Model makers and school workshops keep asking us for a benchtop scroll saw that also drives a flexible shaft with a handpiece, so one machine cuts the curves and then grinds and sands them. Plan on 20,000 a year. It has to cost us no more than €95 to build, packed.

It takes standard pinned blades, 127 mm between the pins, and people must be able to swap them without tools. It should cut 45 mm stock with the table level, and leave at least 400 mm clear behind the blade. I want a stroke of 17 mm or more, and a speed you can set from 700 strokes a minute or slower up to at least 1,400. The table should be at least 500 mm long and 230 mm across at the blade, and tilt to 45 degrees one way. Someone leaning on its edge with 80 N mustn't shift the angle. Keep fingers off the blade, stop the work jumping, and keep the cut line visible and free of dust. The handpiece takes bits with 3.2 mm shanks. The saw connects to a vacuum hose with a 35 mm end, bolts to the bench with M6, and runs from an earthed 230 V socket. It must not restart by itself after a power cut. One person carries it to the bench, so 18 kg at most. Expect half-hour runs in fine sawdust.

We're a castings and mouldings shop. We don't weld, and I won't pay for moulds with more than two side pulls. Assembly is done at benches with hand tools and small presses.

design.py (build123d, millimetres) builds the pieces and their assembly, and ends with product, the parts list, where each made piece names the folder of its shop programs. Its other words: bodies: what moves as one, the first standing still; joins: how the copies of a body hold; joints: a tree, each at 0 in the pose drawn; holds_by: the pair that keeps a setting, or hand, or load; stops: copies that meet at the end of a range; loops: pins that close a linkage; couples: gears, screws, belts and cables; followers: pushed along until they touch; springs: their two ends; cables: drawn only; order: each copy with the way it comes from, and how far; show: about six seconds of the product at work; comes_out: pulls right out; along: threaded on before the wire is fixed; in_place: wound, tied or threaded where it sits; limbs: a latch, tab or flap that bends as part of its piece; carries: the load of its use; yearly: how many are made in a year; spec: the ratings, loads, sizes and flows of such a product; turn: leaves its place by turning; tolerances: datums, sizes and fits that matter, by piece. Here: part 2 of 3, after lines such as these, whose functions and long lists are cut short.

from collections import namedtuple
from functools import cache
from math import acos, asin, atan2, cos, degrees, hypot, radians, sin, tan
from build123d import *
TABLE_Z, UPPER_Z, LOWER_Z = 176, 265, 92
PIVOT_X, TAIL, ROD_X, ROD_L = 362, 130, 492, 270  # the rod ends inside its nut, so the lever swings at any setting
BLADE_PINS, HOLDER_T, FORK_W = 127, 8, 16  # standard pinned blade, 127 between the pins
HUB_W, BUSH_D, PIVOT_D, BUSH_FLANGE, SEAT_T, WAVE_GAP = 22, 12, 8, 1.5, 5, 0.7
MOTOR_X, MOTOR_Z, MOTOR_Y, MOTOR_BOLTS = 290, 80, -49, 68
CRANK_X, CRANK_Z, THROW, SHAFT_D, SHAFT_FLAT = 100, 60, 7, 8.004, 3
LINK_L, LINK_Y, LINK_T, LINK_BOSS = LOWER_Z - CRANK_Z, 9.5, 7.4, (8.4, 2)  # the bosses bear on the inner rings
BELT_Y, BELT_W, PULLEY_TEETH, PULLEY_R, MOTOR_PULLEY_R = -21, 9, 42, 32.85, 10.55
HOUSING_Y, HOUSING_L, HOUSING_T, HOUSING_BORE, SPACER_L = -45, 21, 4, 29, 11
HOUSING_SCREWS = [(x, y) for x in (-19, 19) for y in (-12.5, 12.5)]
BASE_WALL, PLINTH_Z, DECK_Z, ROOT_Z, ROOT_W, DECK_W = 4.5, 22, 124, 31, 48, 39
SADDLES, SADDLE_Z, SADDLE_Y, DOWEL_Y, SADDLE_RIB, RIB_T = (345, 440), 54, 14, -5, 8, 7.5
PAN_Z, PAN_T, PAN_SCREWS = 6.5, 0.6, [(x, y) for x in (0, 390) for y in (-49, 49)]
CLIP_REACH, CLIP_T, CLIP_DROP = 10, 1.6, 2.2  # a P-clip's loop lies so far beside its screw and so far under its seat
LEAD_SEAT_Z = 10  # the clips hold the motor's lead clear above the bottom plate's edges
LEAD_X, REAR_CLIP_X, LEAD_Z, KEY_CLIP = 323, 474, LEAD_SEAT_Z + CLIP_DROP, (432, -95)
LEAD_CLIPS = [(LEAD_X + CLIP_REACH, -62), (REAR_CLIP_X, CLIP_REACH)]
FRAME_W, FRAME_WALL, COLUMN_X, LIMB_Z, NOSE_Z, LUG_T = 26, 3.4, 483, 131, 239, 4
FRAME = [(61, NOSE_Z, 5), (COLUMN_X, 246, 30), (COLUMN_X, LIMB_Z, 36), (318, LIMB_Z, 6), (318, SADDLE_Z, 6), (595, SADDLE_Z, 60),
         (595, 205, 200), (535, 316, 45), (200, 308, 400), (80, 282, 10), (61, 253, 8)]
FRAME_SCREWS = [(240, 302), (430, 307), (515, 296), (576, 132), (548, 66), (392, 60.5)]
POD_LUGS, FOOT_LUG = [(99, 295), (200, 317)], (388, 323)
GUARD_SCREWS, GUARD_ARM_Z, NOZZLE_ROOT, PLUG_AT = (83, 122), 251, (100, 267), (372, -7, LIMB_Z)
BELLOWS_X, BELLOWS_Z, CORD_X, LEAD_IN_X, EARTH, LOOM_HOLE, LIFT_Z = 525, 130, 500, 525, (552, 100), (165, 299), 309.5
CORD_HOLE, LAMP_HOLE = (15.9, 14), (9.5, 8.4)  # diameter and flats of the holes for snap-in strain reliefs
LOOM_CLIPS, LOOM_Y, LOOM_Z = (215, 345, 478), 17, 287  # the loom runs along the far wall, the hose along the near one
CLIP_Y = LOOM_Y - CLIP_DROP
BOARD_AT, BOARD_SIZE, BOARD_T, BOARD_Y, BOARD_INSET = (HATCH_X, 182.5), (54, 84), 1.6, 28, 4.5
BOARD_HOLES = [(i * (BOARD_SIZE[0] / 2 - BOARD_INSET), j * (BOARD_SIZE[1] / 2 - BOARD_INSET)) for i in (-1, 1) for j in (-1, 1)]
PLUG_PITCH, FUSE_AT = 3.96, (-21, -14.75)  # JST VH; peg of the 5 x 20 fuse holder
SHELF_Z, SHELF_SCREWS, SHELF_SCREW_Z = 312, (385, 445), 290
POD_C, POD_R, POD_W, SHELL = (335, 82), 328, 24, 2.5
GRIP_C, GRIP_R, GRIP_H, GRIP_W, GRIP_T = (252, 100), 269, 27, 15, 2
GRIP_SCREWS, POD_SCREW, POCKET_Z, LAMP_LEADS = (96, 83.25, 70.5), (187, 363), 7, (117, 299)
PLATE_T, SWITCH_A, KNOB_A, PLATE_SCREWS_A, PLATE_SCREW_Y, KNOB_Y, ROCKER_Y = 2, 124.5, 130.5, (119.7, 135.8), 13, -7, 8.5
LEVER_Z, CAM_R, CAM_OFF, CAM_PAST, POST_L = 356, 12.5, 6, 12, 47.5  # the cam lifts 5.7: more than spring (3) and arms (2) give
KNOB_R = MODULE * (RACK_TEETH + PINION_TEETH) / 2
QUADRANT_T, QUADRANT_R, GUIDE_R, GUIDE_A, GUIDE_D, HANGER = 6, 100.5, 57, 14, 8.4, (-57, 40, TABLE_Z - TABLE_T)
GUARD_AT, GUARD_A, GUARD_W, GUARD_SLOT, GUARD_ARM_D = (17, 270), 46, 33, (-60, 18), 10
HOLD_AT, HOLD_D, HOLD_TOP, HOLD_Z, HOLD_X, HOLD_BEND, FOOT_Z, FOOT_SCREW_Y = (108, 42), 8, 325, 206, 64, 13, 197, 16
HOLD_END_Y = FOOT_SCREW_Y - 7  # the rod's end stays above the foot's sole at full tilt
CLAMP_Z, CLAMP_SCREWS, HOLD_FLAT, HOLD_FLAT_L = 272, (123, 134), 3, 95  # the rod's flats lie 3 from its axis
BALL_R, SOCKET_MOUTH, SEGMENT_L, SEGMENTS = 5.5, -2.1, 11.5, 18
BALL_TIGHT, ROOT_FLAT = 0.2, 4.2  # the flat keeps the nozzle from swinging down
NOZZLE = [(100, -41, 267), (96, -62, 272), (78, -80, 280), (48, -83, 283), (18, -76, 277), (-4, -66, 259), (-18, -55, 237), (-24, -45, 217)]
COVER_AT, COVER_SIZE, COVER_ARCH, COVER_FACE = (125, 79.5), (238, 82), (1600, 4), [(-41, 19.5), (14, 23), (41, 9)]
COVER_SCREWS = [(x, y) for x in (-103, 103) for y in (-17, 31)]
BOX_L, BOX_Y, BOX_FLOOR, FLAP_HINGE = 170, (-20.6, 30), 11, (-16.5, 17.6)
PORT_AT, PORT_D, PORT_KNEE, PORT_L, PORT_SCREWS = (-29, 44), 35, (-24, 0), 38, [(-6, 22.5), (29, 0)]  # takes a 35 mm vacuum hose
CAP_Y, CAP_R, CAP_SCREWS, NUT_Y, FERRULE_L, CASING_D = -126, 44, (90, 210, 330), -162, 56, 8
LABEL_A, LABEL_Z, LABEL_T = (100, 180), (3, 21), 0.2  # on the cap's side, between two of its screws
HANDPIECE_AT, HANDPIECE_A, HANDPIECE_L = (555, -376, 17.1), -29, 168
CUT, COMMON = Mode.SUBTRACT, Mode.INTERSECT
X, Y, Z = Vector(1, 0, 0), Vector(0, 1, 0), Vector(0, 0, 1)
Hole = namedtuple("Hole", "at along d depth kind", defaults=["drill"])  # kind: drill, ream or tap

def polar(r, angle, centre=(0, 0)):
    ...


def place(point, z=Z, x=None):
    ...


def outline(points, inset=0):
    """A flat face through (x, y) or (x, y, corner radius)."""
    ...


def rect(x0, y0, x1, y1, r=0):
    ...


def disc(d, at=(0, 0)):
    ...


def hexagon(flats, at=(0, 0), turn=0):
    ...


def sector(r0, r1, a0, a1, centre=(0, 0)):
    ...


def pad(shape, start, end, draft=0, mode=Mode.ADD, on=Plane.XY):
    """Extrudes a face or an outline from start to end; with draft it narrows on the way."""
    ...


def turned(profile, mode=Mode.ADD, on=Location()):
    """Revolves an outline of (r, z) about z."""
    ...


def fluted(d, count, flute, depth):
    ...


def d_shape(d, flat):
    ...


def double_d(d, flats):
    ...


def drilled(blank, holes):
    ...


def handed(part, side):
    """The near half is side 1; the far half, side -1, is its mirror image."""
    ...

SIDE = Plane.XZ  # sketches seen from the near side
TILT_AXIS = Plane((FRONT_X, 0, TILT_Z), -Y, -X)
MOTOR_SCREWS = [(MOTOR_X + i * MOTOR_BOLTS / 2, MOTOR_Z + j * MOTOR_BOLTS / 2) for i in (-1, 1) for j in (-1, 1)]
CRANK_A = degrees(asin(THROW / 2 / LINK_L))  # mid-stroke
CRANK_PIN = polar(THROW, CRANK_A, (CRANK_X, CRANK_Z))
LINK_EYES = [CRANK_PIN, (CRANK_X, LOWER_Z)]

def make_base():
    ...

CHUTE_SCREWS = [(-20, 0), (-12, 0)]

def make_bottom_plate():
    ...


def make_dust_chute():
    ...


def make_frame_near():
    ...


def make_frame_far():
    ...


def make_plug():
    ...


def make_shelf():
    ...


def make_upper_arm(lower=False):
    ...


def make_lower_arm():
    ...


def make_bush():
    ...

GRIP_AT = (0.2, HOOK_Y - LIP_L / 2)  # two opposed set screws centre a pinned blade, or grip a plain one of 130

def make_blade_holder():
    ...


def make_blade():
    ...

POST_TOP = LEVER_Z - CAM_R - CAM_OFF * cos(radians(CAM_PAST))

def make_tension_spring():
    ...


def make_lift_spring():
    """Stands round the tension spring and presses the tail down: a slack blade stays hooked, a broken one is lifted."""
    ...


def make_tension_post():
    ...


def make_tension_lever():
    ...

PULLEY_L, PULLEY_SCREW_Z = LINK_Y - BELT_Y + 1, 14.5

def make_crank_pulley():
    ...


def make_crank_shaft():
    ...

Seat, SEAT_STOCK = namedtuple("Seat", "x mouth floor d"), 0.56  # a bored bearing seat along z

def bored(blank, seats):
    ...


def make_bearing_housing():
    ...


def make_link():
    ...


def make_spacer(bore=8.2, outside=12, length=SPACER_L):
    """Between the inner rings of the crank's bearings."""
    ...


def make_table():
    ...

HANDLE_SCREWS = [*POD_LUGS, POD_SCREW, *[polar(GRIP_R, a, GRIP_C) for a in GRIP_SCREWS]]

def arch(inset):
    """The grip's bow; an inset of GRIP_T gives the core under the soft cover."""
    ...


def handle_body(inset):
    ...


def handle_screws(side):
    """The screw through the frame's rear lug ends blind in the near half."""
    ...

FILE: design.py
def pocket(side, at):
    """Nut pocket in the near half, counterbore in the far one."""
    return hexagon(7.5, at, 90) if side > 0 else disc(8.8, at)


@cache
def handle_skin(side):
    with BuildPart() as p:
        add(handle_body(0))
        pad([(97, 301, 4), (204, 326, 2), (190, 356, 2), (172, 360, 8), (135, 337, 100)], POD_W, POD_W - 0.8, 30, CUT)
        for at in handle_screws(side):
            pad(pocket(side, at), POD_W, POCKET_Z, 0.6, CUT)
        if side < 0:
            pad(rect(50, 230, 63, 245), POD_W + 1, 7, 3, CUT)  # clears the eye of the raised foot
    return p.part

def on_pod(angle, y=0, rise=0):
    """z stands square on the pod's sloping face, x runs up it."""
    (x, z), (nx, nz) = polar(POD_R + rise, angle, POD_C), polar(1, angle)
    return place((x, y, z), (nx, 0, nz), (nz, 0, -nx))


def handle_holes(side):
    spots = [SIDE.location.inverse() * on_pod(a, -side * PLATE_SCREW_Y) for a in PLATE_SCREWS_A]
    return [Hole(s.position, -s.z_axis.direction, 2.3, 8.5) for s in spots]


@cache
def handle_blank(side):
    with BuildPart() as room:
        add(handle_body(SHELL))
        for at in handle_screws(side):
            pad(disc(12.6, at), POD_W, LUG_T if at in (*POD_LUGS, FOOT_LUG) else 0, 0.6, CUT)
        for a in PLATE_SCREWS_A:
            pad(sector(POD_R - 10.5, POD_R, a - 0.53, a + 0.53, POD_C), POD_W, PLATE_SCREW_Y - 3.2, 1, CUT)
        if side > 0:
            pad(disc(10, FOOT_LUG), 19, LUG_T, 0.6, CUT)
            pad(disc(3.45, FOOT_LUG), 0, 19 - SHELL, 0.55)
    with BuildPart() as p:
        add(handle_skin(side))
        add(room.part, mode=CUT)
        pad(outline(FRAME, -0.3), 0, POD_W + 1, 1.5, CUT)
        pad(rect(60, 230, 80, 246), 0, POD_W + 1, 1, CUT)
        pad(rect(45, 247, 79, 288), 0, 10, 1, CUT)  # slot for the arm
        pad(sector(POD_R - 5, POD_R + 2, 120.6, 133.3, POD_C), 0, 14, 1, CUT)  # window for the controls
        for at in handle_screws(side):
            pad(disc(4.5, at), 0, POCKET_Z, 0.6, CUT)
        if side < 0:
            pad(Pos(LAMP_LEADS) * double_d(*LAMP_HOLE), POD_W - 3, POD_W, mode=CUT)
    return handed(p.part, side)


@cache
def make_handle_near():
    return drilled(handle_blank(1), handle_holes(1))


@cache
def make_handle_far():
    return drilled(handle_blank(-1), handle_holes(-1))


@cache
def make_grip(side):
    """Soft dimpled cover, moulded over the bow."""
    dimples = [polar(GRIP_R + 3.8 * row, 66.8 + 0.98 * (k + row % 2 / 2), GRIP_C) for row in (-1, 0, 1) for k in range(35)]
    with BuildPart() as p:
        add(arch(0))
        add(handle_body(0), mode=CUT)
        for at in HANDLE_SCREWS[3:]:
            pad(pocket(side, at), POD_W, POCKET_Z, 0.6, CUT)
        with Locations(*[(*q, GRIP_W) for q in dimples if min(hypot(q[0] - x, q[1] - z) for x, z in HANDLE_SCREWS) > 6.5]):
            Cylinder(0.9, 1.6, mode=CUT)
    return handed(p.part, side)


def make_grip_near():
    return make_grip(1)


def make_grip_far():
    return make_grip(-1)


PLATE = on_pod(SWITCH_A)
SWITCH_Z = PLATE_T + 0.2


@cache
def make_control_plate():
    spot = lambda *where: (PLATE.inverse() * on_pod(*where)).position
    slope = 20 * tan(radians(1))
    with BuildPart() as p:
        section = outline([(-20, POD_R - slope), (0, POD_R), (20, POD_R - slope), (20, POD_R + PLATE_T), (-20, POD_R + PLATE_T)])
        add(Pos(0, 0, -POD_R) * Rot(0, -20, 0) * Solid.revolve(Plane.YZ * section, 40, Axis.Y))
        pad(rect(spot(136.9).X, -18, spot(117.9).X, 18, 4), -12, 5, mode=COMMON)
        pad(rect(-24, -16, 24, 16, 2), 0.5, SWITCH_Z)
        pad(rect(-20, -12, 20, 12), -5, 5, mode=CUT)
        pad(disc(7.4, (spot(KNOB_A, 0, 1).X, KNOB_Y)), -5, 5, mode=CUT)
        pad(rect(spot(KNOB_A, 0, 1).X - 6.7, ROCKER_Y - 4.3, spot(KNOB_A, 0, 1).X + 6.7, ROCKER_Y + 4.3), -5, 5, mode=CUT)
        for a in PLATE_SCREWS_A:
            for i in (-1, 1):
                pad(disc(3.6, (spot(a, 0, 1).X, i * PLATE_SCREW_Y)), -12, 5, mode=CUT)
    return p.part


@cache
def make_switch_guard():
    with BuildPart() as p:
        pad(rect(-24, -16, 24, 16, 2), 0, 14, 3)
        pad([(-25, -1), (25, -1), (25, 13), (17, 13), (2, 8), (-25, 6)], -17, 17, mode=COMMON, on=SIDE)
        pad(rect(-22, -13.9, 22, 13.9, 1), 14, 1.5, 1, CUT)
        pad(rect(15, -13.5, 25, 13.5), 14, 6, 3, CUT)
        pad(rect(-20.8, -12.5, 20.8, 12.5), 0, 2, mode=CUT)
    return p.part


KNOB_BORE, KNOB_FLAT, KNOB_SEAT, KNOB_CLIP_L = 6.7, 1.85, 9.8, 9  # takes the spring clip for a 6 mm D shaft


@cache
def make_speed_knob():
    with BuildPart() as p:
        pad(fluted(13.6, 12, 2, 0.4), 0, 13, 1)
        pad(rect(1, -0.4, 7, 0.4), 12.6, 13, mode=CUT)  # index line
        pad(d_shape(KNOB_BORE, KNOB_FLAT), 0, KNOB_SEAT, 0.55, CUT)
    return p.part


LENS, SLEEVE_L, LAMP_EAR = Vector(62, 22.5, 275), 15, 3  # above the pod's edge, where its beam clears the nose and the guard arm
BEAM = (LENS - TABLE_Z * Z).normalized()
LAMP = place(LENS, BEAM.cross(Y).cross(BEAM), BEAM)  # x runs from the cut through the lens
LAMP_SEAT = Plane(LAMP.inverse() * place((POD_LUGS[0][0], POD_W, POD_LUGS[0][1]), Y, X))
LAMP_HOLES = [Hole(LAMP_SEAT.offset(LAMP_EAR).origin, -LAMP_SEAT.z_dir, 4.5, 4), Hole((0, 0, 0), X, 9.1, SLEEVE_L + 1)]


@cache
def lamp_core():
    with BuildPart() as p:
        pad(disc(8.8), 0, SLEEVE_L, 0.55, on=Plane.YZ)
    return p.part


@cache
def lamp_holder_blank():
    with BuildPart() as p:
        pad([(8, 4), (SLEEVE_L - 1, 4), (44, 16, 4), (44, 28, 5), (31, 28, 5)], -12, 5)
        pad(disc(120), 0, LAMP_EAR, mode=COMMON, on=LAMP_SEAT)
        pad(disc(12.6), 0, SLEEVE_L, on=Plane.YZ)
        add(lamp_core(), mode=CUT)
    return p.part


@cache
def make_lamp_holder():
    return drilled(lamp_holder_blank(), LAMP_HOLES)


@cache
def make_speed_board():
    with BuildPart() as p:
        with BuildSketch():
            Rectangle(*BOARD_SIZE)
            with Locations(*BOARD_HOLES):
                Circle(1.6, mode=CUT)
            with Locations(FUSE_AT):
                Circle(1.35, mode=CUT)
        extrude(amount=BOARD_T)
    return p.part


# ---------------------------------------------------------------- guard, hold-down, blower
GUARD = Pos(GUARD_AT[0], 0, GUARD_AT[1]) * Rot(0, -GUARD_A, 0)
GUARD_LOW, GUARD_HIGH = -10, 38
GUARD_SIDE = [(-96, GUARD_LOW), (38, GUARD_LOW), (36, 30, 24), (12, 50), (-93, 50)]


def guard_section(inset):
    w, top, lean = GUARD_W + SHELL - inset, GUARD_HIGH - inset, (GUARD_HIGH - GUARD_LOW) * tan(radians(0.6))
    return outline([(-w - lean * 0.41, GUARD_LOW), (w + lean * 0.41, GUARD_LOW), (w - lean * 0.59, top, 14 - inset), (lean * 0.59 - w, top, 14 - inset)])


def guard_slot():
    return rect(GUARD_SLOT[0] - 2.5, -2.75, GUARD_SLOT[1] + 2.5, 2.75, 2.5)


@cache
def make_guard():
    with BuildPart() as p:
        pad(guard_section(0), -100, 42, on=Plane.YZ)
        pad(guard_section(SHELL), -100, 42, mode=CUT, on=Plane.YZ)
        pad(GUARD_SIDE, -40, 40, mode=COMMON, on=SIDE)
        pad(guard_slot(), -40, 40, mode=CUT, on=SIDE)
    return p.part


GUARD_ARM_R, GUARD_ARM_START, GUARD_ARM_KNEE, FLAT_END = 40, 129, 60, 30
GUARD_ARM_A = degrees(atan2(GUARD_AT[1] - GUARD_ARM_Z, GUARD_ARM_KNEE - GUARD_AT[0]))
GUARD_ARM_REACH = hypot(GUARD_AT[1] - GUARD_ARM_Z, GUARD_ARM_KNEE - GUARD_AT[0])
GUARD_EYE, GUARD_ARM_L = polar(GUARD_ARM_REACH, 180 - GUARD_ARM_A), GUARD_ARM_REACH + 9
GUARD_ARM_HOLES = [*[Hole((x - GUARD_ARM_KNEE, 0, 5), -Z, 5.5, 11) for x in GUARD_SCREWS], Hole((*GUARD_EYE, 2), -Z, 5, 6, "tap")]


@cache
def make_guard_arm():
    """Round bar with its knee on the origin and a hammered end."""
    way, r = Vector(*GUARD_EYE).normalized(), GUARD_ARM_D / 2
    tip = way * GUARD_ARM_L
    root, neck = Plane(tip - way * FLAT_END, Z, way), Plane(tip - way * (FLAT_END + 1.2 * GUARD_ARM_D), Z, way)
    with BuildPart() as p:
        with BuildLine():
            FilletPolyline((GUARD_ARM_START - GUARD_ARM_KNEE, 0), (0, 0), neck.origin, radius=GUARD_ARM_R)
        with BuildSketch(neck):
            Circle(r)
        sweep()
        with BuildSketch(neck):
            Circle(r)
        with BuildSketch(root):
            Rectangle(0.8 * r, 3.92 * r)
        loft()
        pad(rect(-0.4 * r, -1.96 * r, 0.4 * r, 1.96 * r), 0, FLAT_END, on=root)
    return drilled(p.part, GUARD_ARM_HOLES)


KNOB_COLLAR = 1


def make_thumb_bolt():
    return Pos(0, 0, 3) * screw("hexagon", 5, 12)


@cache
def make_thumb_knob():
    """Moulded over the head of an M5 hexagon bolt."""
    with BuildPart() as p:
        pad(fluted(16.4, 12, 3, 0.5), KNOB_COLLAR, 15, 1)
        pad(disc(13), KNOB_COLLAR, 0, 3)
        pad(disc(10), 15, 9, 1, CUT)
        add(make_thumb_bolt(), mode=CUT)
    return p.part


HOLD_PATH = [(0, 0, HOLD_TOP - HOLD_Z), (0, 0, 0), (HOLD_X - HOLD_AT[0], 0, 0), (HOLD_X - HOLD_AT[0], HOLD_END_Y - HOLD_AT[1], 0)]
FOOT_T, FOOT_TAB, FOOT_RIM, TAB_T, RIM_H = 3.5, HOLD_X - HOLD_FLAT, 2.8, 4, 14
FOOT_EYE = 17  # over two screw diameters from the hole's centre to the edge
TAB_H = HOLD_Z - FOOT_Z + FOOT_EYE / 2
HOLD_HOLES = [Hole((FOOT_TAB - HOLD_AT[0], FOOT_SCREW_Y - HOLD_AT[1], 0), X, 4, 9, "tap")]


@cache
def make_hold_down_rod():
    """One flat runs under the thumb screw, the other seats the foot."""
    top = HOLD_PATH[0][2]
    with BuildPart() as p:
        with BuildLine():
            FilletPolyline(*HOLD_PATH, radius=HOLD_BEND)
        with BuildSketch(Plane(HOLD_PATH[0])):
            Circle(HOLD_D / 2)
        sweep()
        pad(rect(-5, HOLD_FLAT, 5, 5), top - HOLD_FLAT_L, top, mode=CUT)
        pad(rect(-60, -60, FOOT_TAB - HOLD_AT[0], 0), -5, 5, mode=CUT)
    return drilled(p.part, HOLD_HOLES)


FOOT = [(-17, -17, 14), (22, -17, 20), (45, 4, 20), (FOOT_TAB + 0.05, 4, 2), (FOOT_TAB + 0.05, 28, 2), (35, 28, 30), (15, 17, 30), (-17, 17, 14)]
FOOT_HOLES = [Hole((FOOT_TAB, FOOT_SCREW_Y, HOLD_Z - FOOT_Z), -X, 4.5, 5)]


@cache
def foot_blank():
    """A tray whose rim rises to the wall that the screw holds. It swivels on that screw to follow the table."""
    with BuildPart() as hollow:
        pad(outline(FOOT, FOOT_RIM), TAB_H, FOOT_T, 1)
        pad(rect(-30, -30, FOOT_TAB - TAB_T + 0.14, 40), TAB_H, FOOT_T, 1, COMMON)
        fillet(hollow.edges().group_by(Axis.Z)[0], 0.9)
    with BuildPart() as p:
        pad(FOOT, 0, TAB_H, 0.55)
        add(hollow.part, mode=CUT)
        pad([(-20, FOOT_T), (-4, FOOT_T), (50, RIM_H), (50, TAB_H), (-20, TAB_H)], -30, 30, mode=CUT, on=SIDE)
        pad(rect(-30, RIM_H, 30, TAB_H + 1) - disc(FOOT_EYE, (FOOT_SCREW_Y, HOLD_Z - FOOT_Z)), 50, HOLD_X, mode=CUT, on=Plane.YZ)
        pad(disc(24, (1, 0)), TAB_H, 0, 2, CUT)
        pad(rect(-20, -3, 0, 3), FOOT_T, 0, 2, CUT)
        pad(rect(FOOT_TAB - 1, FOOT_SCREW_Y + 1.6, HOLD_X + 1.2, 27), 0, HOLD_Z - HOLD_D / 2 - FOOT_Z, 1)  # meets the rod at 0 and 45 degrees
    return p.part


@cache
def make_foot():
    return drilled(foot_blank(), FOOT_HOLES)


CLAMP_HOLES = [*[Hole((x - HOLD_AT[0], FRAME_W + 5 - HOLD_AT[1], 0), -Y, 4.5, 6) for x in CLAMP_SCREWS], Hole((0, 11, 0), -Y, 5, 9.6, "tap")]


@cache
def clamp_blank():
    back = FRAME_W - HOLD_AT[1]
    with BuildPart() as p:
        pad([(-8, back, 1), (32, back, 1), (32, back + 5, 1), (8, back + 5, 2), (8, 11, 4), (-8, 11, 4)], -7, 7)
        pad(Rot(0, 0, 90) * d_shape(HOLD_D + 0.2, HOLD_FLAT + 0.1), -7, 7, mode=CUT)
    return p.part


@cache
def make_rod_clamp():
    return drilled(clamp_blank(), CLAMP_HOLES)


def ball_end(z):
    """Ball on a neck, tight in the next socket."""
    with Locations((0, 0, z)):
        Sphere(BALL_R + BALL_TIGHT / 2)
    pad(disc(7.4), z - 7, z)
    pad(disc(20), z + 4.3, z + 7, mode=CUT)


@cache
def nozzle_bore(tip=False):
    with BuildPart() as p:
        Sphere(BALL_R)
        pad(disc(2 * BALL_R - 0.54), -1.7, -6)
        pad(disc(5.2), 0, 19, 4 if tip else 0.6)
    return p.part

@cache
def make_nozzle_segment(tip=False):
    """The socket, on the origin, snaps over the ball of the segment before."""
    with BuildPart() as p:
        Sphere(BALL_R + 1.4)
        split(bisect_by=Plane.XY.offset(SOCKET_MOUTH))
        turned([(0, 3), (5.6, 3), (4.6, 8, 6), (3.2, 17), (0, 17)]) if tip else ball_end(SEGMENT_L)
        add(nozzle_bore(tip), mode=CUT)
    return p.part


def make_nozzle_tip():
    return make_nozzle_segment(True)


ROOT_L = -NOZZLE[0][1] - FRAME_W - 1.5


@cache
def root_bore():
    with BuildPart() as p:
        turned([(0, -8), (2.85, -8), (2.75, 2), (2.4, 2.5), (2.2, 19), (0, 19)])
    return p.part


@cache
def make_nozzle_root():
    with BuildPart() as p:
        turned([(0, -7.5), (4.9, -7.5), (4.9, -6.1), (4, -6.1), (4, -5.05), (4.9, -5.05), (4.9, 0), (7, 0), (7, 2), (4.8, 3), (4.4, 8), (0, 8)])  # groove for an E-clip
        pad(rect(-5, ROOT_FLAT, 5, 6), -7.5, 0, mode=CUT)
        ball_end(ROOT_L)
        add(root_bore(), mode=CUT)
    return p.part


def nozzle_places():
    path, at, out = Edge.make_spline([Vector(*q) for q in NOZZLE], [-Y, Vector(-0.3, 0.45, -1).normalized()]), Vector(*NOZZLE[0]), []
    for k in range(1, SEGMENTS + 1):
        way = (path.position_at(k / SEGMENTS) - path.position_at((k - 1) / SEGMENTS)).normalized()
        out.append(place(at, way))
        at += way * SEGMENT_L
    return out


BELLOWS_H, STUD_L = BELLOWS_Z - 2 - LOWER_Z - 8, 12.2  # its stud is buttoned through the lower arm, which pulls it open again
COVER_NECK = 4.3


def bellows_side(inset):
    return [(r - inset, z) for r, z in ((14.5, 5), (11, 8.5), (14.5, 12), (11, 15.5), (14.5, 19), (11.2, 22.5), (11.2, BELLOWS_H))]


@cache
def make_bellows():
    with BuildPart() as p:
        turned([(0, -STUD_L - 3), (1.6, -STUD_L - 3), (2.9, -STUD_L), (2, -STUD_L), (2, 0), (7, 0), *bellows_side(0), *bellows_side(1.3)[::-1], (6.5, 1.5), (0, 1.5)])
    return p.part


@cache
def make_bellows_cover():
    with BuildPart() as p:
        turned([(8.6, -6.5), (9.7, -6.5), (10.3, -5.5), (10.35, -2), (13, -2), (13, 0), (3.4, 0), (3.4, COVER_NECK), (5, COVER_NECK), (4.9, 5.6), (2.3, 6), (2.2, 13),
                (1.25, 13), (1.6, -2), (8.4, -2)])
    return p.part


# ---------------------------------------------------------------- covers and port
def cover_face(inset):
    (y0, z0), (y1, z1), (y2, z2) = COVER_FACE
    return [(y0, z0 - inset), (y1 - inset / 4, z1 - inset), (y2, z2 - inset * 1.12)]


@cache
def cover_skin(inset=0):
    length, height = COVER_SIZE[0] / 2 - inset, COVER_SIZE[1] / 2 - inset
    with BuildPart() as p:
        pad([(-length, -height, 4), (length, -height, 4), (length, height, 4), (-length, height, 10 - inset)], 0, 25, 2)
        pad([(-41, 0), *cover_face(inset), (41, 0)], -130, 130, mode=COMMON, on=Plane.YZ)
        radius, rise = COVER_ARCH
        turned([(0, 0), (radius + inset, 0), (radius + inset + 0.9, 25), (0, 25)], CUT, Pos(0, rise - radius - COVER_SIZE[1] / 2) * Rot(0, 0, -90))
        pad(rect(-BOX_L / 2 - inset, BOX_Y[0] - inset, BOX_L / 2 + inset, BOX_Y[1] + inset), 25, BOX_FLOOR - inset, 0.6, CUT)
        for at in COVER_SCREWS:
            pad(disc(9.2 + 2 * inset, at), 25, 6 if not inset else 0, 0.6, CUT)
    return p.part


LATCH = [(20.6, 18.6), (20.9, 5.8), (22.2, 5.8), (23.7, 8.4), (23.7, 8.8), (22.85, 8.8), (22.7, 17.8)]  # hook on the flap's tongue
LATCH_WINDOW, LATCH_W, TONGUE_W, TONGUE_Y = [(19, 8.5), (23, 8.5), (23.85, 11.5), (18.8, 11.5)], 3, 6.4, 12


@cache
def make_side_cover():
    with BuildPart() as p:
        add(cover_skin())
        add(cover_skin(2), mode=CUT)
        for at in COVER_SCREWS:
            pad(disc(8.4, at), 0, 3.5, 1, CUT)
            pad(disc(4.6, at), 3, 6, mode=CUT)
        pad(Pos(CRANK_X - COVER_AT[0], -COVER_SIZE[1] / 2) * rect(-27, -1, 27, 9), 0, 7.5, 3, CUT)  # clears the bearing housing
        y, z = FLAP_HINGE
        for i in (-1, 1):  # bearings of the flap's pins, open to the back
            pad([(y - 1.9, 0), (y + 1.9, 0), (y + 1.6, z + 1.6, 1.5), (y - 1.6, z + 1.6, 1.5)], i * (BOX_L / 2 - 1), i * (BOX_L / 2 + 3), mode=CUT, on=Plane.YZ)
            pad(rect(i * (BOX_L / 2 - 8), BOX_Y[0] - 0.5, i * (BOX_L / 2 - 5), y + 2.5), BOX_FLOOR - 1, z - 3.5, 1)
        pad(rect(-30, 28, 30, 29.9), BOX_FLOOR - 1, 12.4)  # the flap shuts on this rib
        pad(LATCH_WINDOW, -LATCH_W - 1, LATCH_W + 1, mode=CUT, on=Plane.YZ)
    return p.part


FLAP_L, FLAP_BACK = BOX_L / 2 - 0.5, FLAP_HINGE[0] - 2
FLAP_PIN_D, FLAP_PIN_IN = 2.96, 5.5


@cache
def make_flap():
    with BuildPart() as p:
        pad(cover_face(0) + cover_face(2)[::-1], -FLAP_L, FLAP_L, on=Plane.YZ)
        pad(rect(-90, FLAP_BACK, 90, BOX_Y[1] - 0.6), 0, 30, mode=COMMON)
        for i in (-1, 1):
            pad(disc(6.8, FLAP_HINGE), i * FLAP_L, i * (FLAP_L - 8), on=Plane.YZ)
            pad(rect(*FLAP_HINGE, FLAP_HINGE[0] + 3.4, FLAP_HINGE[1] + 2.5), i * FLAP_L, i * (FLAP_L - 8), on=Plane.YZ)
            pad(disc(FLAP_PIN_D, FLAP_HINGE), i * FLAP_L, i * (FLAP_L - FLAP_PIN_IN), mode=CUT, on=Plane.YZ)
            pad(rect(i * TONGUE_W, TONGUE_Y, i * (TONGUE_W + 1.2), 30), 0, 30, mode=CUT)
        pad(disc(70, (0, 57.5)), 0, 30, mode=CUT)  # finger notch
        pad([(TONGUE_Y, 10), (TONGUE_Y, 21.5), (13.65, 21.6), (26, 15.2), (26, 10)], -TONGUE_W, TONGUE_W, mode=CUT, on=Plane.YZ)  # the tongue is thinner
        pad(LATCH, -LATCH_W, LATCH_W, on=Plane.YZ)
    return p.part


def port_flange(z):
    """Its thickness, with draft from the middle."""
    return 3.2 - 0.01 * abs(z)


PORT_HOLES = [Hole((-port_flange(z), y, z), X, 4.5, 4) for y, z in PORT_SCREWS]


@cache
def port_cores():
    with BuildPart() as mouth:
        r = PORT_D / 2
        turned([(0, -r), (r, -r, r - 0.5), (r + 0.45, PORT_L), (0, PORT_L)], on=place(PORT_KNEE, -Y))
    with BuildPart() as leg:
        turned([(0, 4), (13.7, 4), (14.1, 30), (0, 30)], on=place(PORT_KNEE, X))
        add(mouth.part, mode=CUT)
    return mouth.part, leg.part


@cache
def port_blank():
    with BuildPart() as p:
        pad([(-17.5, -17.5, 15), (18, -17.5, 12), (39, 0, 7), (16, 18, 20), (-6, 33, 6), (-17.5, 14, 15)], -4, 0, on=Plane.YZ)
        pad([(0, -40), (0, 40), (-port_flange(40), 40), (-port_flange(0), 0), (-port_flange(40), -40)], -50, 50, mode=COMMON, on=SIDE)
        turned([(0, -20), (20, -20, 19.5), (20.2, PORT_L), (0, PORT_L)], on=place(PORT_KNEE, -Y))  # two straight legs meet in a ball
        turned([(0, 0), (16.4, 0), (16.4, 23), (0, 23)], on=place(PORT_KNEE, X))
        add(port_cores(), mode=CUT)
    return p.part


@cache
def make_dust_port():
    return drilled(port_blank(), PORT_HOLES)


VENT_A, VENT_W = 75, 3.4
VENTS = [*[(y, 18.5, 26.5) for y in (3.4, 10.2, 17, 23.8)], (3.4, 29, 38.5), (10.2, 29, 37), (17, 29, 33.5)]  # across, from, to
CAP_HOLES = [Hole((*polar(CAP_R, a), 7), (*polar(-1, a), 0), 3.4, 4) for a in CAP_SCREWS]


@cache
def cap_skin(inset=0):
    with BuildPart() as p:
        turned([(0, 0), (CAP_R - inset + 0.12 + inset / 25, 0), (CAP_R - inset - 0.35 + inset / 25, 27 - inset, 4 - inset), (15, 34 - inset), (0, 34 - inset)])
    return p.part


@cache
def cap_blank():
    with BuildPart() as p:
        add(cap_skin())
        add(cap_skin(SHELL), mode=CUT)
        with BuildSketch():
            Circle(9.5)
            with PolarLocations(0, 3, VENT_A):  # three fields of parallel slots
                add([Pos((inner + outer) / 2, i * y) * SlotOverall(outer - inner, VENT_W, mode=Mode.PRIVATE) for y, inner, outer in VENTS for i in (-1, 1)])
        extrude(amount=35, mode=CUT)
    return p.part


@cache
def make_motor_cap():
    return drilled(cap_blank(), CAP_HOLES)


# ---------------------------------------------------------------- flexible shaft
UNION_HOLES = [Hole((0, 0, 0), Z, 18, 12, "tap")]


@cache
def union_blank():
    with BuildPart() as p:
        turned([(8.3, 0), (12.6, 0), (12.3, 14), (11.4, 15), (10.8, 25, 2), (6.7, 25), (6.7, 22), (8.1, 21)])
        with PolarLocations(12.4, 8):
            pad(rect(-1, -0.9, 1, 0.9), 0, 14, 1.5)
    return p.part


@cache
def make_union_nut():
    return drilled(union_blank(), UNION_HOLES)


FERRULE_BORE, FERRULE_SEAT = 4.5, 25


def ferrule_profile(flange):
    """From the coil's seat back to the inner end."""
    return [(4.6, FERRULE_L), (5.05, FERRULE_L - 0.45), (5.05, FERRULE_L - 8), (6.5, FERRULE_L - 8), *([(6.5, 2), (8, 2), (8, 0)] if flange else [(6.5, 0)])]


@cache
def make_ferrule(flange=False):
    with BuildPart() as p:
        turned([(CASING_D / 2, FERRULE_L), *ferrule_profile(flange), (FERRULE_BORE / 2, 0), (FERRULE_BORE / 2, FERRULE_SEAT - 1.05), (CASING_D / 2, FERRULE_SEAT)])
    return p.part


def make_motor_ferrule():
    return make_ferrule(True)


COIL_R, COIL_WIRE, COIL_PITCH, COIL_TURNS = 5.6, 1.4, 3.5, 16


@cache
def make_bend_guard():
    with BuildPart() as p:
        with BuildLine():
            path = Helix(COIL_PITCH, COIL_PITCH * COIL_TURNS, COIL_R)
        with BuildSketch(Plane(path @ 0, z_dir=path % 0)):
            Circle(COIL_WIRE / 2)
        sweep(is_frenet=True)
    return p.part


LOCK_AT, CORE_SCREW_AT = 15, 31  # rod that locks the spindle, screw on the core
SPINDLE_BEARINGS, CIRCLIP_D, CIRCLIP_T, CIRCLIP_GROOVE = (3.5, 18), 27.2, 1.2, 1.3  # two 6000 bearings between a shoulder and a DIN 472 circlip 26 x 1.2
HANDPIECE_SEATS = [Seat(0, 0, SPINDLE_BEARINGS[1] + 8, 25.95), Seat(0, SPINDLE_BEARINGS[0] - CIRCLIP_GROOVE, SPINDLE_BEARINGS[0], CIRCLIP_D)]
HANDPIECE_HOLES = [Hole((0, 15.5, z), -Y, 3.5, 4) for z in (LOCK_AT, CORE_SCREW_AT)]


@cache
def handpiece_cores():
    with BuildPart() as front:
        turned([(0, -1), (12.8, -1), (12.55, 26), (12.3, 26), (12.1, 42), (8.2, 112), (5.2, 120), (4.6, HANDPIECE_L - 12), (0, HANDPIECE_L - 12)])
    with BuildPart() as rear:
        pad(disc(12.92), HANDPIECE_L - 12, HANDPIECE_L + 1)
    return front.part, rear.part


@cache
def handpiece_blank():
    grooves = lambda r, starts: [q for z in starts for q in ((r, z), (r - 0.6, z + 0.4), (r - 0.6, z + 1.2), (r, z + 1.6))]
    with BuildPart() as p:
        turned([(0, 0), (15.5, 0, 1), *grooves(15.5, range(8, 26, 4)), (15.5, 42, 100), (11, 114, 2), (8.2, 121), *grooves(8.2, range(146, 166, 5)), (8.2, HANDPIECE_L), (0, HANDPIECE_L)])
        add(handpiece_cores(), mode=CUT)
    return p.part


@cache
def make_handpiece():
    return drilled(bored(handpiece_blank(), HANDPIECE_SEATS), HANDPIECE_HOLES)


SPINDLE_D, SPINDLE_SEAT, SPINDLE_COLLAR, SPINDLE_NOSE, SPINDLE_END, COLLET_BORE = 10, 10.01, 6.5, -14, 35, 4.5
CORE_D, CORE_BORE, CORE_SEAT = 3.3, 3.4, 21
CONE_D, CONE_A = 7, 60  # the cone that closes the collet
SPINDLE_HOLES = [Hole((0, 5, LOCK_AT), -Y, 3.2, 11), Hole((0, 5, CORE_SCREW_AT), -Y, 3, 4.5, "tap")]


@cache
def make_spindle():
    r, shoulder = SPINDLE_D / 2, SPINDLE_BEARINGS[0]
    with BuildPart() as p:
        turned([(COLLET_BORE / 2, SPINDLE_NOSE + (CONE_D - COLLET_BORE) / 2 / tan(radians(CONE_A / 2))), (CONE_D / 2, SPINDLE_NOSE),
                (r - 0.7, SPINDLE_NOSE), (r, SPINDLE_NOSE + 0.7), (r, -4), (r - 0.8, -4), (r - 0.8, -2), (SPINDLE_COLLAR, -2), (SPINDLE_COLLAR, shoulder),
                (SPINDLE_SEAT / 2, shoulder), (SPINDLE_SEAT / 2, SPINDLE_END - 0.5), (r - 0.5, SPINDLE_END), (CORE_BORE / 2, SPINDLE_END), (CORE_BORE / 2, CORE_SEAT),
                (0, CORE_SEAT - 0.3 * CORE_BORE), (0, 0), (COLLET_BORE / 2, -0.3 * COLLET_BORE)])
    return drilled(p.part, SPINDLE_HOLES)


NUT_L, NUT_BORE, NUT_THREAD, NUT_MOUTH = 16.5, 13.5, 11.5, 6
COLLET_NUT = [(5.5, NUT_L), (9, NUT_L - 3), (9, 0)]
COLLET_NUT_HOLES = [Hole((*polar(9, a), 5.5), (*polar(-1, a), 0), 3.2, 2.2) for a in (30, 150, 270)]  # for a tommy bar


@cache
def make_collet_nut():
    with BuildPart() as p:
        r = SPINDLE_D / 2
        turned([(NUT_MOUTH / 2, NUT_L), *COLLET_NUT, (r, 0), (r, NUT_THREAD), (r - 0.5, NUT_THREAD), (r - 0.5, NUT_BORE), (NUT_MOUTH / 2, NUT_BORE + 0.9)])
    return drilled(p.part, COLLET_NUT_HOLES)


# ---------------------------------------------------------------- bought parts
@cache
def screw(head, d, length):
    r = d / 2
    across, high = {"socket": (1.5 * d + 1, d), "pan": {3: (5.6, 2.4), 4: (8, 3.1), 5: (9.5, 3.7)}.get(d), "tapping": (1.9 * d, 0.83 * d), "hexagon": (8, 3.5), "set": (d, 0), "stud": (d, 0)}[head]
    with BuildPart() as p:
        turned([(0, 0), (r, 0), (r, 0.8 * d - length), (0.1 * d, -length), (0, -length)] if head == "tapping" else [(0, 0), (r, 0), (r, 0.12 * d - length), (0.76 * r, -length), (0, -length)])
        if head == "hexagon":
            pad(hexagon(across), 0, high)
        elif head in ("pan", "tapping"):
            turned([(0, 0), (across / 2, 0), (across / 2, 0.75 * high, 0.35 * high), (0.3 * across, high), (0, high)])
            for a in (0, 90):
                pad(Rot(0, 0, a) * rect(-0.5 * d, -0.1 * d, 0.5 * d, 0.1 * d), 0.4 * high, high, mode=CUT)
        elif head != "stud":
            if high:
                turned([(0, 0), (across / 2, 0), (across / 2, 0.9 * high), (0.45 * across, high), (0, high)])
            pad(hexagon(0.8 * d if high else r), high - 0.5 * d, high, mode=CUT)
    return p.part


@cache
def ring(bore, outside, length):
    with BuildPart() as p:
        turned([(bore / 2, 0), (outside / 2, 0), (outside / 2, length), (bore / 2, length)])
    return p.part


@cache
def nut(d, flats, high):
    with BuildPart() as p:
        pad(hexagon(flats), 0, high)
        pad(disc(d), 0, high, mode=CUT)
    return p.part


@cache
def make_lock_nut():
    with BuildPart() as p:
        add(nut(4, 7, 3.2))
        turned([(2, 3.2), (3.3, 3.2), (3.3, 4.5), (2.8, 5), (2, 5)])
    return p.part


@cache
def make_e_clip():
    with BuildPart() as p:
        add(ring(8, 16, 1))
        pad(rect(0, -3.4, 9, 3.4), 0, 1, mode=CUT)
    return p.part


@cache
def make_circlip():
    with BuildPart() as p:
        add(ring(22, CIRCLIP_D, CIRCLIP_T))
        for i in (-1, 1):
            pad(disc(4.4, (10.4, 4.5 * i)), 0, CIRCLIP_T)
            pad(disc(2, (10.4, 4.5 * i)), 0, CIRCLIP_T, mode=CUT)
        pad(rect(0, -2.6, 15, 2.6), 0, CIRCLIP_T, mode=CUT)
    return p.part


@cache
def pin(d, length):
    with BuildPart() as p:
        turned([(0, 0), (0.4 * d, 0), (d / 2, d / 10), (d / 2, length - d / 10), (0.4 * d, length), (0, length)])
    return p.part


@cache
def make_cross_dowel():
    with BuildPart() as p:
        Cylinder(5, FORK_W)
        Cylinder(3, 12, rotation=(90, 0, 0), mode=CUT)
    return p.part


@cache
def make_motor():
    """Flange face on z = 0; the can, brush holders and the flexible shaft's M18 x 1.5 outlet lie toward +z."""
    with BuildPart() as p:
        pad(rect(-42, -42, 42, 42, 8), 0, 5)
        turned([(4.2, -4), (14.95, -4), (14.95, 1), (38, 1), (38, 79), (41.1, 79), (41.1, 91), (9, 91), (9, 124), (7.5, 124), (7.5, 132), (4.2, 132)])
        with BuildSketch(), GridLocations(MOTOR_BOLTS, MOTOR_BOLTS, 2, 2):
            SlotOverall(7.5, 5.5)  # the slots set the belt
        extrude(amount=5, mode=CUT)
        for i in (-1, 1):
            pad(rect(-19, 56, 19, 76, 3), i * 30, i * 39, on=Plane.YZ)
            pad(disc(13, (0, 66)), i * 30, i * 40.5, on=Plane.YZ)
            for y in (-14, 14):
                pad(disc(6, (y, 66)), i * 30, i * 41, on=Plane.YZ)
        for a in CAP_SCREWS:
            pad(disc(3), 33, 43, mode=CUT, on=Plane((0, 0, MOTOR_Y - CAP_Y + 7), z_dir=(*polar(1, a), 0)))
        with Locations((0, 0, 91)), PolarLocations(28, 6):
            Cylinder(6, 12, mode=CUT)
    return p.part


@cache
def make_motor_shaft():
    with BuildPart() as p:
        pad(disc(8), -41, 126)
        pad(rect(-5, -5, 5, -3.3), -41, -14, mode=CUT)
        pad(rect(-1.4, -1.4, 1.4, 1.4), 110, 126, mode=CUT)  # square drive, in which the core floats 2 each way
    return p.part


@cache
def make_motor_pulley():
    with BuildPart() as p:
        turned([(4, -10), (10, -10), (10, -1.5), (13.5, -1.5), (13.5, -0.5), (MOTOR_PULLEY_R, -0.5), (MOTOR_PULLEY_R, BELT_W + 0.5), (13.5, BELT_W + 0.5), (13.5, BELT_W + 1.5), (4, BELT_W + 1.5)])
        pad(disc(4, (0, -6)), 0, 11, mode=CUT, on=Plane.XZ)
    return p.part


@cache
def make_belt():
    span = hypot(MOTOR_X - CRANK_X, MOTOR_Z - CRANK_Z)
    a = degrees(acos((PULLEY_R - MOTOR_PULLEY_R) / span))
    with BuildPart() as p:
        for grow, mode in ((1.7, Mode.ADD), (0, CUT)):
            big, small = [polar(PULLEY_R + grow, t) for t in (a, 180, -a)], [polar(MOTOR_PULLEY_R + grow, t, (span, 0)) for t in (-a, 0, a)]
            pad(Face(Wire([Edge.make_three_point_arc(*big), Edge.make_line(big[2], small[0]), Edge.make_three_point_arc(*small), Edge.make_line(small[2], big[0])])), 0, BELT_W, mode=mode)
    return p.part


@cache
def make_lock_lever():
    with BuildPart() as p:
        turned([(0, -50), (3, -50), (3, 0), (6.5, 0), (6.5, 16), (9, 16), (9, 32), (4.5, 32), (4.5, 37, 1.5), (0, 37)])
        arm = place((0, 0, 24), (0, 1, 0.28))
        turned([(0, 0), (6, 0), (3.2, 44), (0, 44)], on=arm)
        turned([(0, 38), (6, 41, 5), (6, 55, 5), (0, 57)], on=arm)
        pad(hexagon(3), 34, 37, mode=CUT)
    return p.part


@cache
def make_switch():
    with BuildPart() as p:
        pad(rect(-21.6, -13.5, 21.6, 13.5, 1), 0, 3.5)
        pad(rect(-20.7, -12.4, 20.7, 12.4), -1.5, 0)
        pad(rect(-19.9, -11.9, 19.9, 11.9), -26, 0)
        pad([(-20.7, -4.55), (20.7, -4.55), (19.8, -10), (-19.8, -10)], -11, 11, on=SIDE)
        with GridLocations(20, 1, 2, 1):
            pad(rect(-8.1, -9.1, 8.1, 9.1, 2), -3, 4, mode=CUT)
    return p.part


@cache
def make_button(high):
    with BuildPart() as p:
        pad(rect(-8, -9, 8, 9, 2), -1, high)
    return p.part


@cache
def make_lamp_switch():
    with BuildPart() as p:
        pad(rect(-7.5, -5.2, 7.5, 5.2, 1), 0, 1.5)
        pad(rect(-6.5, -4.2, 6.5, 4.2), -11, 0)
        pad([(-7, -2.4), (7, -2.4), (6.4, -6), (-6.4, -6)], -2, 2, on=SIDE)
        pad([(-5.5, 1), (5.5, 1), (5.5, 4.5), (0, 2.6), (-5.5, 2.2)], -3.5, 3.5, on=SIDE)
    return p.part


@cache
def make_potentiometer():
    with BuildPart() as p:
        pad(rect(-6, -5, 6, 5, 1), -10, 0)
        pad(disc(7), 0, 5)
        pad(disc(6.1), -6, 5, mode=CUT)
    return p.part


@cache
def make_pot_shaft():
    with BuildPart() as p:
        pad(disc(6), -6, 15)
        pad(rect(1.5, -3, 3, 3), 5, 15, mode=CUT)
    return p.part


@cache
def make_knob_clip():
    """A slit D sleeve as it sits in the knob; its flat springs against the shaft's."""
    with BuildPart() as p:
        pad(d_shape(KNOB_BORE + 0.03, KNOB_FLAT), 0, KNOB_CLIP_L, 0.55)
        pad(d_shape(6, 1.4), 0, KNOB_CLIP_L, mode=CUT)
        pad(rect(-4, -0.4, 0, 0.4), 0, KNOB_CLIP_L, mode=CUT)
    return p.part


@cache
def make_lamp():
    """Lens toward -z, bezel on z = 0; the lead leaves its black tail sideways."""
    with BuildPart() as p:
        turned([(0, -2), (5.2, -2, 1.5), (5.2, 0), (4.5, 0), (4.5, SLEEVE_L + 8, 3), (0, SLEEVE_L + 8)])
        pad([(-4.9, SLEEVE_L + 0.1), (4.9, SLEEVE_L + 0.1), (4.2, SLEEVE_L + 3), (-4.2, SLEEVE_L + 3)], -1, 1, on=SIDE)
    return p.part


@cache
def strain_relief(hole, bore, wall):
    """Snaps into a double-D hole and pinches the sheath."""
    r = hole[0] / 2
    with BuildPart() as p:
        pad(disc(2 * r + 3), -4, 0)
        pad(double_d(hole[0] - 0.1, hole[1] - 0.1), 0, wall + 4)
        pad([(-r - 0.5, wall + 0.1), (r + 0.5, wall + 0.1), (r - 0.5, wall + 3.5), (0.5 - r, wall + 3.5)], -1.5, 1.5, on=SIDE)
        pad(disc(bore), -4, wall + 4, mode=CUT)
    return p.part


@cache
def grommet(bore, neck, length):
    with BuildPart() as p:
        turned([(bore / 2, -2), (neck / 2 + 1.5, -2), (neck / 2 + 1.5, 0), (neck / 2, 0), (neck / 2, length), (neck / 2 + 1.5, length), (neck / 2 + 1.5, length + 2), (bore / 2, length + 2)])
    return p.part


@cache
def make_p_clip():
    """Its screw stands on the origin, its seat on z = 0."""
    with BuildPart() as p:
        pad(rect(-5, -5, CLIP_REACH, 5, 1), 0, CLIP_T)
        for d, mode in ((2 * (CLIP_DROP + CLIP_T), Mode.ADD), (6, CUT)):
            pad(disc(d, (CLIP_REACH, -CLIP_DROP)), -5, 5, mode=mode, on=SIDE)
        pad(disc(4.4), 0, CLIP_T, mode=CUT)
    return p.part

@cache
def make_hose_elbow():
    """One barb points along x, the other along z."""
    with BuildPart() as p:
        Sphere(2.8)
        for mode, (along_z, along_x) in ((Mode.ADD, (5.6, 4.5)), (CUT, (3, 3))):
            pad(disc(along_z), 0, 12, mode=mode)
            pad(disc(along_x), 0, 14, mode=mode, on=Plane.YZ)
    return p.part


@cache
def make_mains_plug():
    with BuildPart() as p:
        turned([(0, 0), (4.5, 0), (6, 20), (15, 28), (18.4, 44), (18.4, 62), (0, 62)])
        for i in (-1, 1):
            pad(disc(4.8, (9.5 * i, 0)), 62, 81)
    return p.part


@cache
def make_warning_label():
    """Follows the drafted side of the motor cap."""
    side = [(CAP_R + 0.12 - 0.47 * z / 27, z) for z in LABEL_Z]
    with BuildPart() as p:
        section = Plane.XZ * outline([(r + LABEL_T, z) for r, z in side] + side[::-1])
        add(Rot(0, 0, LABEL_A[0]) * Solid.revolve(section, LABEL_A[1] - LABEL_A[0], Axis.Z))
    return p.part


HOSE = [(BELLOWS_X, 0, BELLOWS_Z + 6), (BELLOWS_X, 0, 170), (510, -LOOM_Y, 240), (510, -LOOM_Y, LOOM_Z), (195, -LOOM_Y, LOOM_Z), (145, -LOOM_Y, NOZZLE_ROOT[1]),
        (NOZZLE_ROOT[0] + 4, -LOOM_Y, NOZZLE_ROOT[1])]


@cache
def make_air_hose():
    with BuildPart() as p:
        with BuildLine():
            FilletPolyline(*HOSE, radius=22)
        with BuildSketch(Plane(HOSE[0])):
            Circle(3)
            Circle(2, mode=CUT)
        sweep()
    return p.part


@cache
def make_core_end(square):
    with BuildPart() as p:
        pad(disc(CORE_D), 14 * square, 45)
        if square:
            pad(rect(-1.37, -1.37, 1.37, 1.37), 0, 14)
            pad(disc(6), 15.2, 16.7)
    return p.part


@cache
def make_collet():
    with BuildPart() as p:
        turned([(1.6, -11), (2.2, -11), (2.2, -2.25), (3.5, 0), (3.9, 0.7), (3.9, 3.35), (2.9, 3.95), (2.9, 10), (1.6, 10)])
        for a in (0, 90):
            pad(Rot(0, 0, a) * rect(-5, -0.25, 5, 0.25), -6, 10, mode=CUT)
    return p.part


def near(x, y, z, turn=0):
    """A place whose z points to the near side."""
    return Pos(x, y, z) * SIDE.location * Rot(0, 0, turn)


def far(x, y, z, turn=0):
    return place((x, y, z), Y, X) * Rot(0, 0, -turn)


SIDES = ((near, -1), (far, 1))
MOTOR = near(MOTOR_X, MOTOR_Y, MOTOR_Z)
CAP = near(MOTOR_X, CAP_Y, MOTOR_Z)
FERRULE = MOTOR * Pos(0, 0, 132)
HANDPIECE = place(HANDPIECE_AT, (*polar(-1, HANDPIECE_A), -0.039))
HAND_FERRULE = HANDPIECE * Pos(0, 0, HANDPIECE_L - 12)
COIL_AT = Pos(0, 0, FERRULE_L - 8 + COIL_WIRE / 2)
KNOB = TILT_AXIS.location * Pos(0, -KNOB_R, QUADRANT_T)
SWITCH = PLATE * Pos(0, 0, SWITCH_Z + 1.5)
POT, LAMP_SWITCH = on_pod(KNOB_A, KNOB_Y, -0.25), on_pod(KNOB_A, ROCKER_Y, PLATE_T)
BOARD = near(BOARD_AT[0], BOARD_Y, BOARD_AT[1])
THUMBS = [near(GUARD_AT[0], -GUARD_W - SHELL - 0.18, GUARD_AT[1]), far(GUARD_AT[0], GUARD_W + SHELL + 0.18, GUARD_AT[1]), far(HOLD_AT[0], HOLD_AT[1] + HOLD_FLAT + 9, CLAMP_Z)]
CRANK, PULLEY = far(CRANK_X, HOUSING_Y - HOUSING_T, CRANK_Z, CRANK_A), far(CRANK_X, BELT_Y - 1, CRANK_Z, CRANK_A)
EARTH_STUD, MAINS_PLUG = far(EARTH[0], -CLIP_Y, EARTH[1]), Vector(400, 190, 18.4)
CLIPS = [*[face(x, -i * CLIP_Y, LOOM_Z + CLIP_REACH, -90) for face, i in SIDES for x in LOOM_CLIPS],
         *[place((*at, LEAD_SEAT_Z), -Z, way) for at, way in zip(LEAD_CLIPS, (-X, -Y))]]
FOOT_PIVOT = place((FOOT_TAB - TAB_T - 0.04, FOOT_SCREW_Y, HOLD_Z), -X)
KEY_CLIP_AT = place((*KEY_CLIP, PLINTH_Z + CLIP_T), -Z, Y)

if __name__ == "__main__":
    beads = nozzle_places()
    assembly = Compound(children=[
        Location() * make_base(),  # Base-1
        Pos(0, 0, PAN_Z - PAN_T) * make_bottom_plate(),  # Bottom plate-1
        Location() * make_dust_chute(),  # Dust chute-1
        *[place((x, y, PAN_Z - PAN_T), -Z) * screw("tapping", 2.9, 9.5) for x, y in CHUTE_SCREWS],  # Chute screw
        *[place((x, y, PAN_Z - PAN_T), -Z) * screw("pan", 4, 8) for x, y in PAN_SCREWS],  # Plate screw, thread lock
        SIDE.location * make_frame_near(),  # Frame near-1
        SIDE.location * make_frame_far(),  # Frame far-1
        *[far(x, FRAME_W, z) * screw("tapping", 4.2, 38) for x, z in FRAME_SCREWS],  # Frame screw
        *[place((x, y, SADDLE_Z - 8), -Z) * screw("socket", 6, 20) for x in SADDLES for y in (-SADDLE_Y, SADDLE_Y)],  # Frame bolt, thread lock
        *[Pos(x, DOWEL_Y, SADDLE_Z - 8) * pin(4, 16) for x in SADDLES],  # Frame dowel
        *[near(PIVOT_X, 20, z) * pin(PIVOT_D, 40) for z in (LOWER_Z, UPPER_Z)],  # Pivot pin
        *[far(PIVOT_X, HUB_W / 2 + BUSH_FLANGE, z) * ring(8.4, 16, 0.5) for z in (LOWER_Z, UPPER_Z)],  # Wave washer
        *[face(PIVOT_X, i * FRAME_W, UPPER_Z) * make_plug() for face, i in SIDES],  # Plug
        Pos(PLUG_AT) * make_plug(),  # Plug-3
        Pos(0, 0, SHELF_Z) * make_shelf(),  # Shelf-1
        *[far(x, FRAME_W + 4.5, SHELF_SCREW_Z) * screw("pan", 5, 12) for x in SHELF_SCREWS],  # Shelf screw
        near(PIVOT_X, 0, LOWER_Z) * make_lower_arm(),  # Lower arm-1
        near(PIVOT_X, 0, UPPER_Z) * make_upper_arm(),  # Upper arm-1
        *[face(PIVOT_X, i * HUB_W / 2, z) * make_bush() for z in (LOWER_Z, UPPER_Z) for face, i in SIDES],  # Bush
        *[face(0, 0, z) * make_blade_holder() for face, z in ((far, LOWER_Z), (near, UPPER_Z))],  # Blade holder
        *[near(0, FORK_W / 2, z) * pin(4, FORK_W) for z in (LOWER_Z, UPPER_Z)],  # Holder pin
        near(0, 0, (LOWER_Z + UPPER_Z) / 2) * make_blade(),  # Blade-1
        *[face(GRIP_AT[0], i * 4.2, z) * screw("set", 3, 4) for z in (LOWER_Z - GRIP_AT[1], UPPER_Z + GRIP_AT[1]) for face, i in SIDES],  # Blade screw
        *[face(ROD_X, i * (FORK_W / 2 - 4), LOWER_Z) * ring(10.05, BUSH_D, 4) for face, i in SIDES],  # Rod bush
        *[near(ROD_X, 0, z) * make_cross_dowel() for z in (LOWER_Z, LEVER_Z)],  # Cross dowel
        Pos(ROD_X, 0, LOWER_Z - 5 + ROD_L) * screw("stud", 6, ROD_L),  # Tension rod-1
        Pos(ROD_X, 0, UPPER_Z + SEAT_T / 2) * make_tension_spring(),  # Tension spring-1
        Pos(ROD_X, 0, UPPER_Z + SEAT_T / 2) * make_lift_spring(),  # Lift spring-1
        Pos(ROD_X, 0, POST_TOP) * make_tension_post(),  # Tension post-1
        near(ROD_X, 0, LEVER_Z) * make_tension_lever(),  # Tension lever-1
        MOTOR * make_motor(),  # Motor-1
        MOTOR * make_motor_shaft(),  # Motor shaft-1
        *[near(x, MOTOR_Y - 5, z) * screw("socket", 5, 12) for x, z in MOTOR_SCREWS],  # Motor screw, thread lock
        near(MOTOR_X, BELT_Y, MOTOR_Z) * Rot(0, 180, 0) * make_motor_pulley(),  # Motor pulley-1
        place((MOTOR_X, BELT_Y - 6, MOTOR_Z - 9.3), -Z) * screw("set", 4, 6),  # Pulley set screw, thread lock-1
        near(CRANK_X, BELT_Y + BELT_W, CRANK_Z, degrees(atan2(MOTOR_Z - CRANK_Z, MOTOR_X - CRANK_X))) * make_belt(),  # Belt-1
        far(CRANK_X, HOUSING_Y, CRANK_Z) * make_bearing_housing(),  # Bearing housing-1
        *[near(CRANK_X + x, HOUSING_Y - HOUSING_T, CRANK_Z + z) * screw("pan", 4, 10) for x, z in HOUSING_SCREWS],  # Housing screw, thread lock
        *[CRANK * Pos(0, 0, z) * ring(12.6, 22, 7) for z in (0, 7 + SPACER_L)],  # Crank bearing outer
        *[CRANK * Pos(0, 0, z) * ring(8, 12.5, 7) for z in (0, 7 + SPACER_L)],  # Crank bearing inner
        CRANK * Pos(0, 0, 7) * make_spacer(),  # Spacer-1
        CRANK * make_crank_shaft(),  # Crank shaft-1
        PULLEY * make_crank_pulley(),  # Crank pulley-1
        PULLEY * place((SHAFT_FLAT + 8, 0, PULLEY_SCREW_Z), X) * screw("set", 5, 8),  # Crank set screw, thread lock-1
        near(CRANK_PIN[0], LINK_Y + 2.5, CRANK_PIN[1], 90 + 2 * CRANK_A) * make_link(),  # Link-1
        *[far(x, LINK_Y, z) * ring(8.6, 16, 5) for x, z in LINK_EYES],  # Link bearing outer
        *[far(x, LINK_Y, z) * ring(5, 8.5, 5) for x, z in LINK_EYES],  # Link bearing inner
        *[far(x, LINK_Y + 5, z) * screw("socket", 5, 14) for x, z in LINK_EYES],  # Link screw, thread lock
        Pos(0, 0, TABLE_Z) * make_table(),  # Table-1
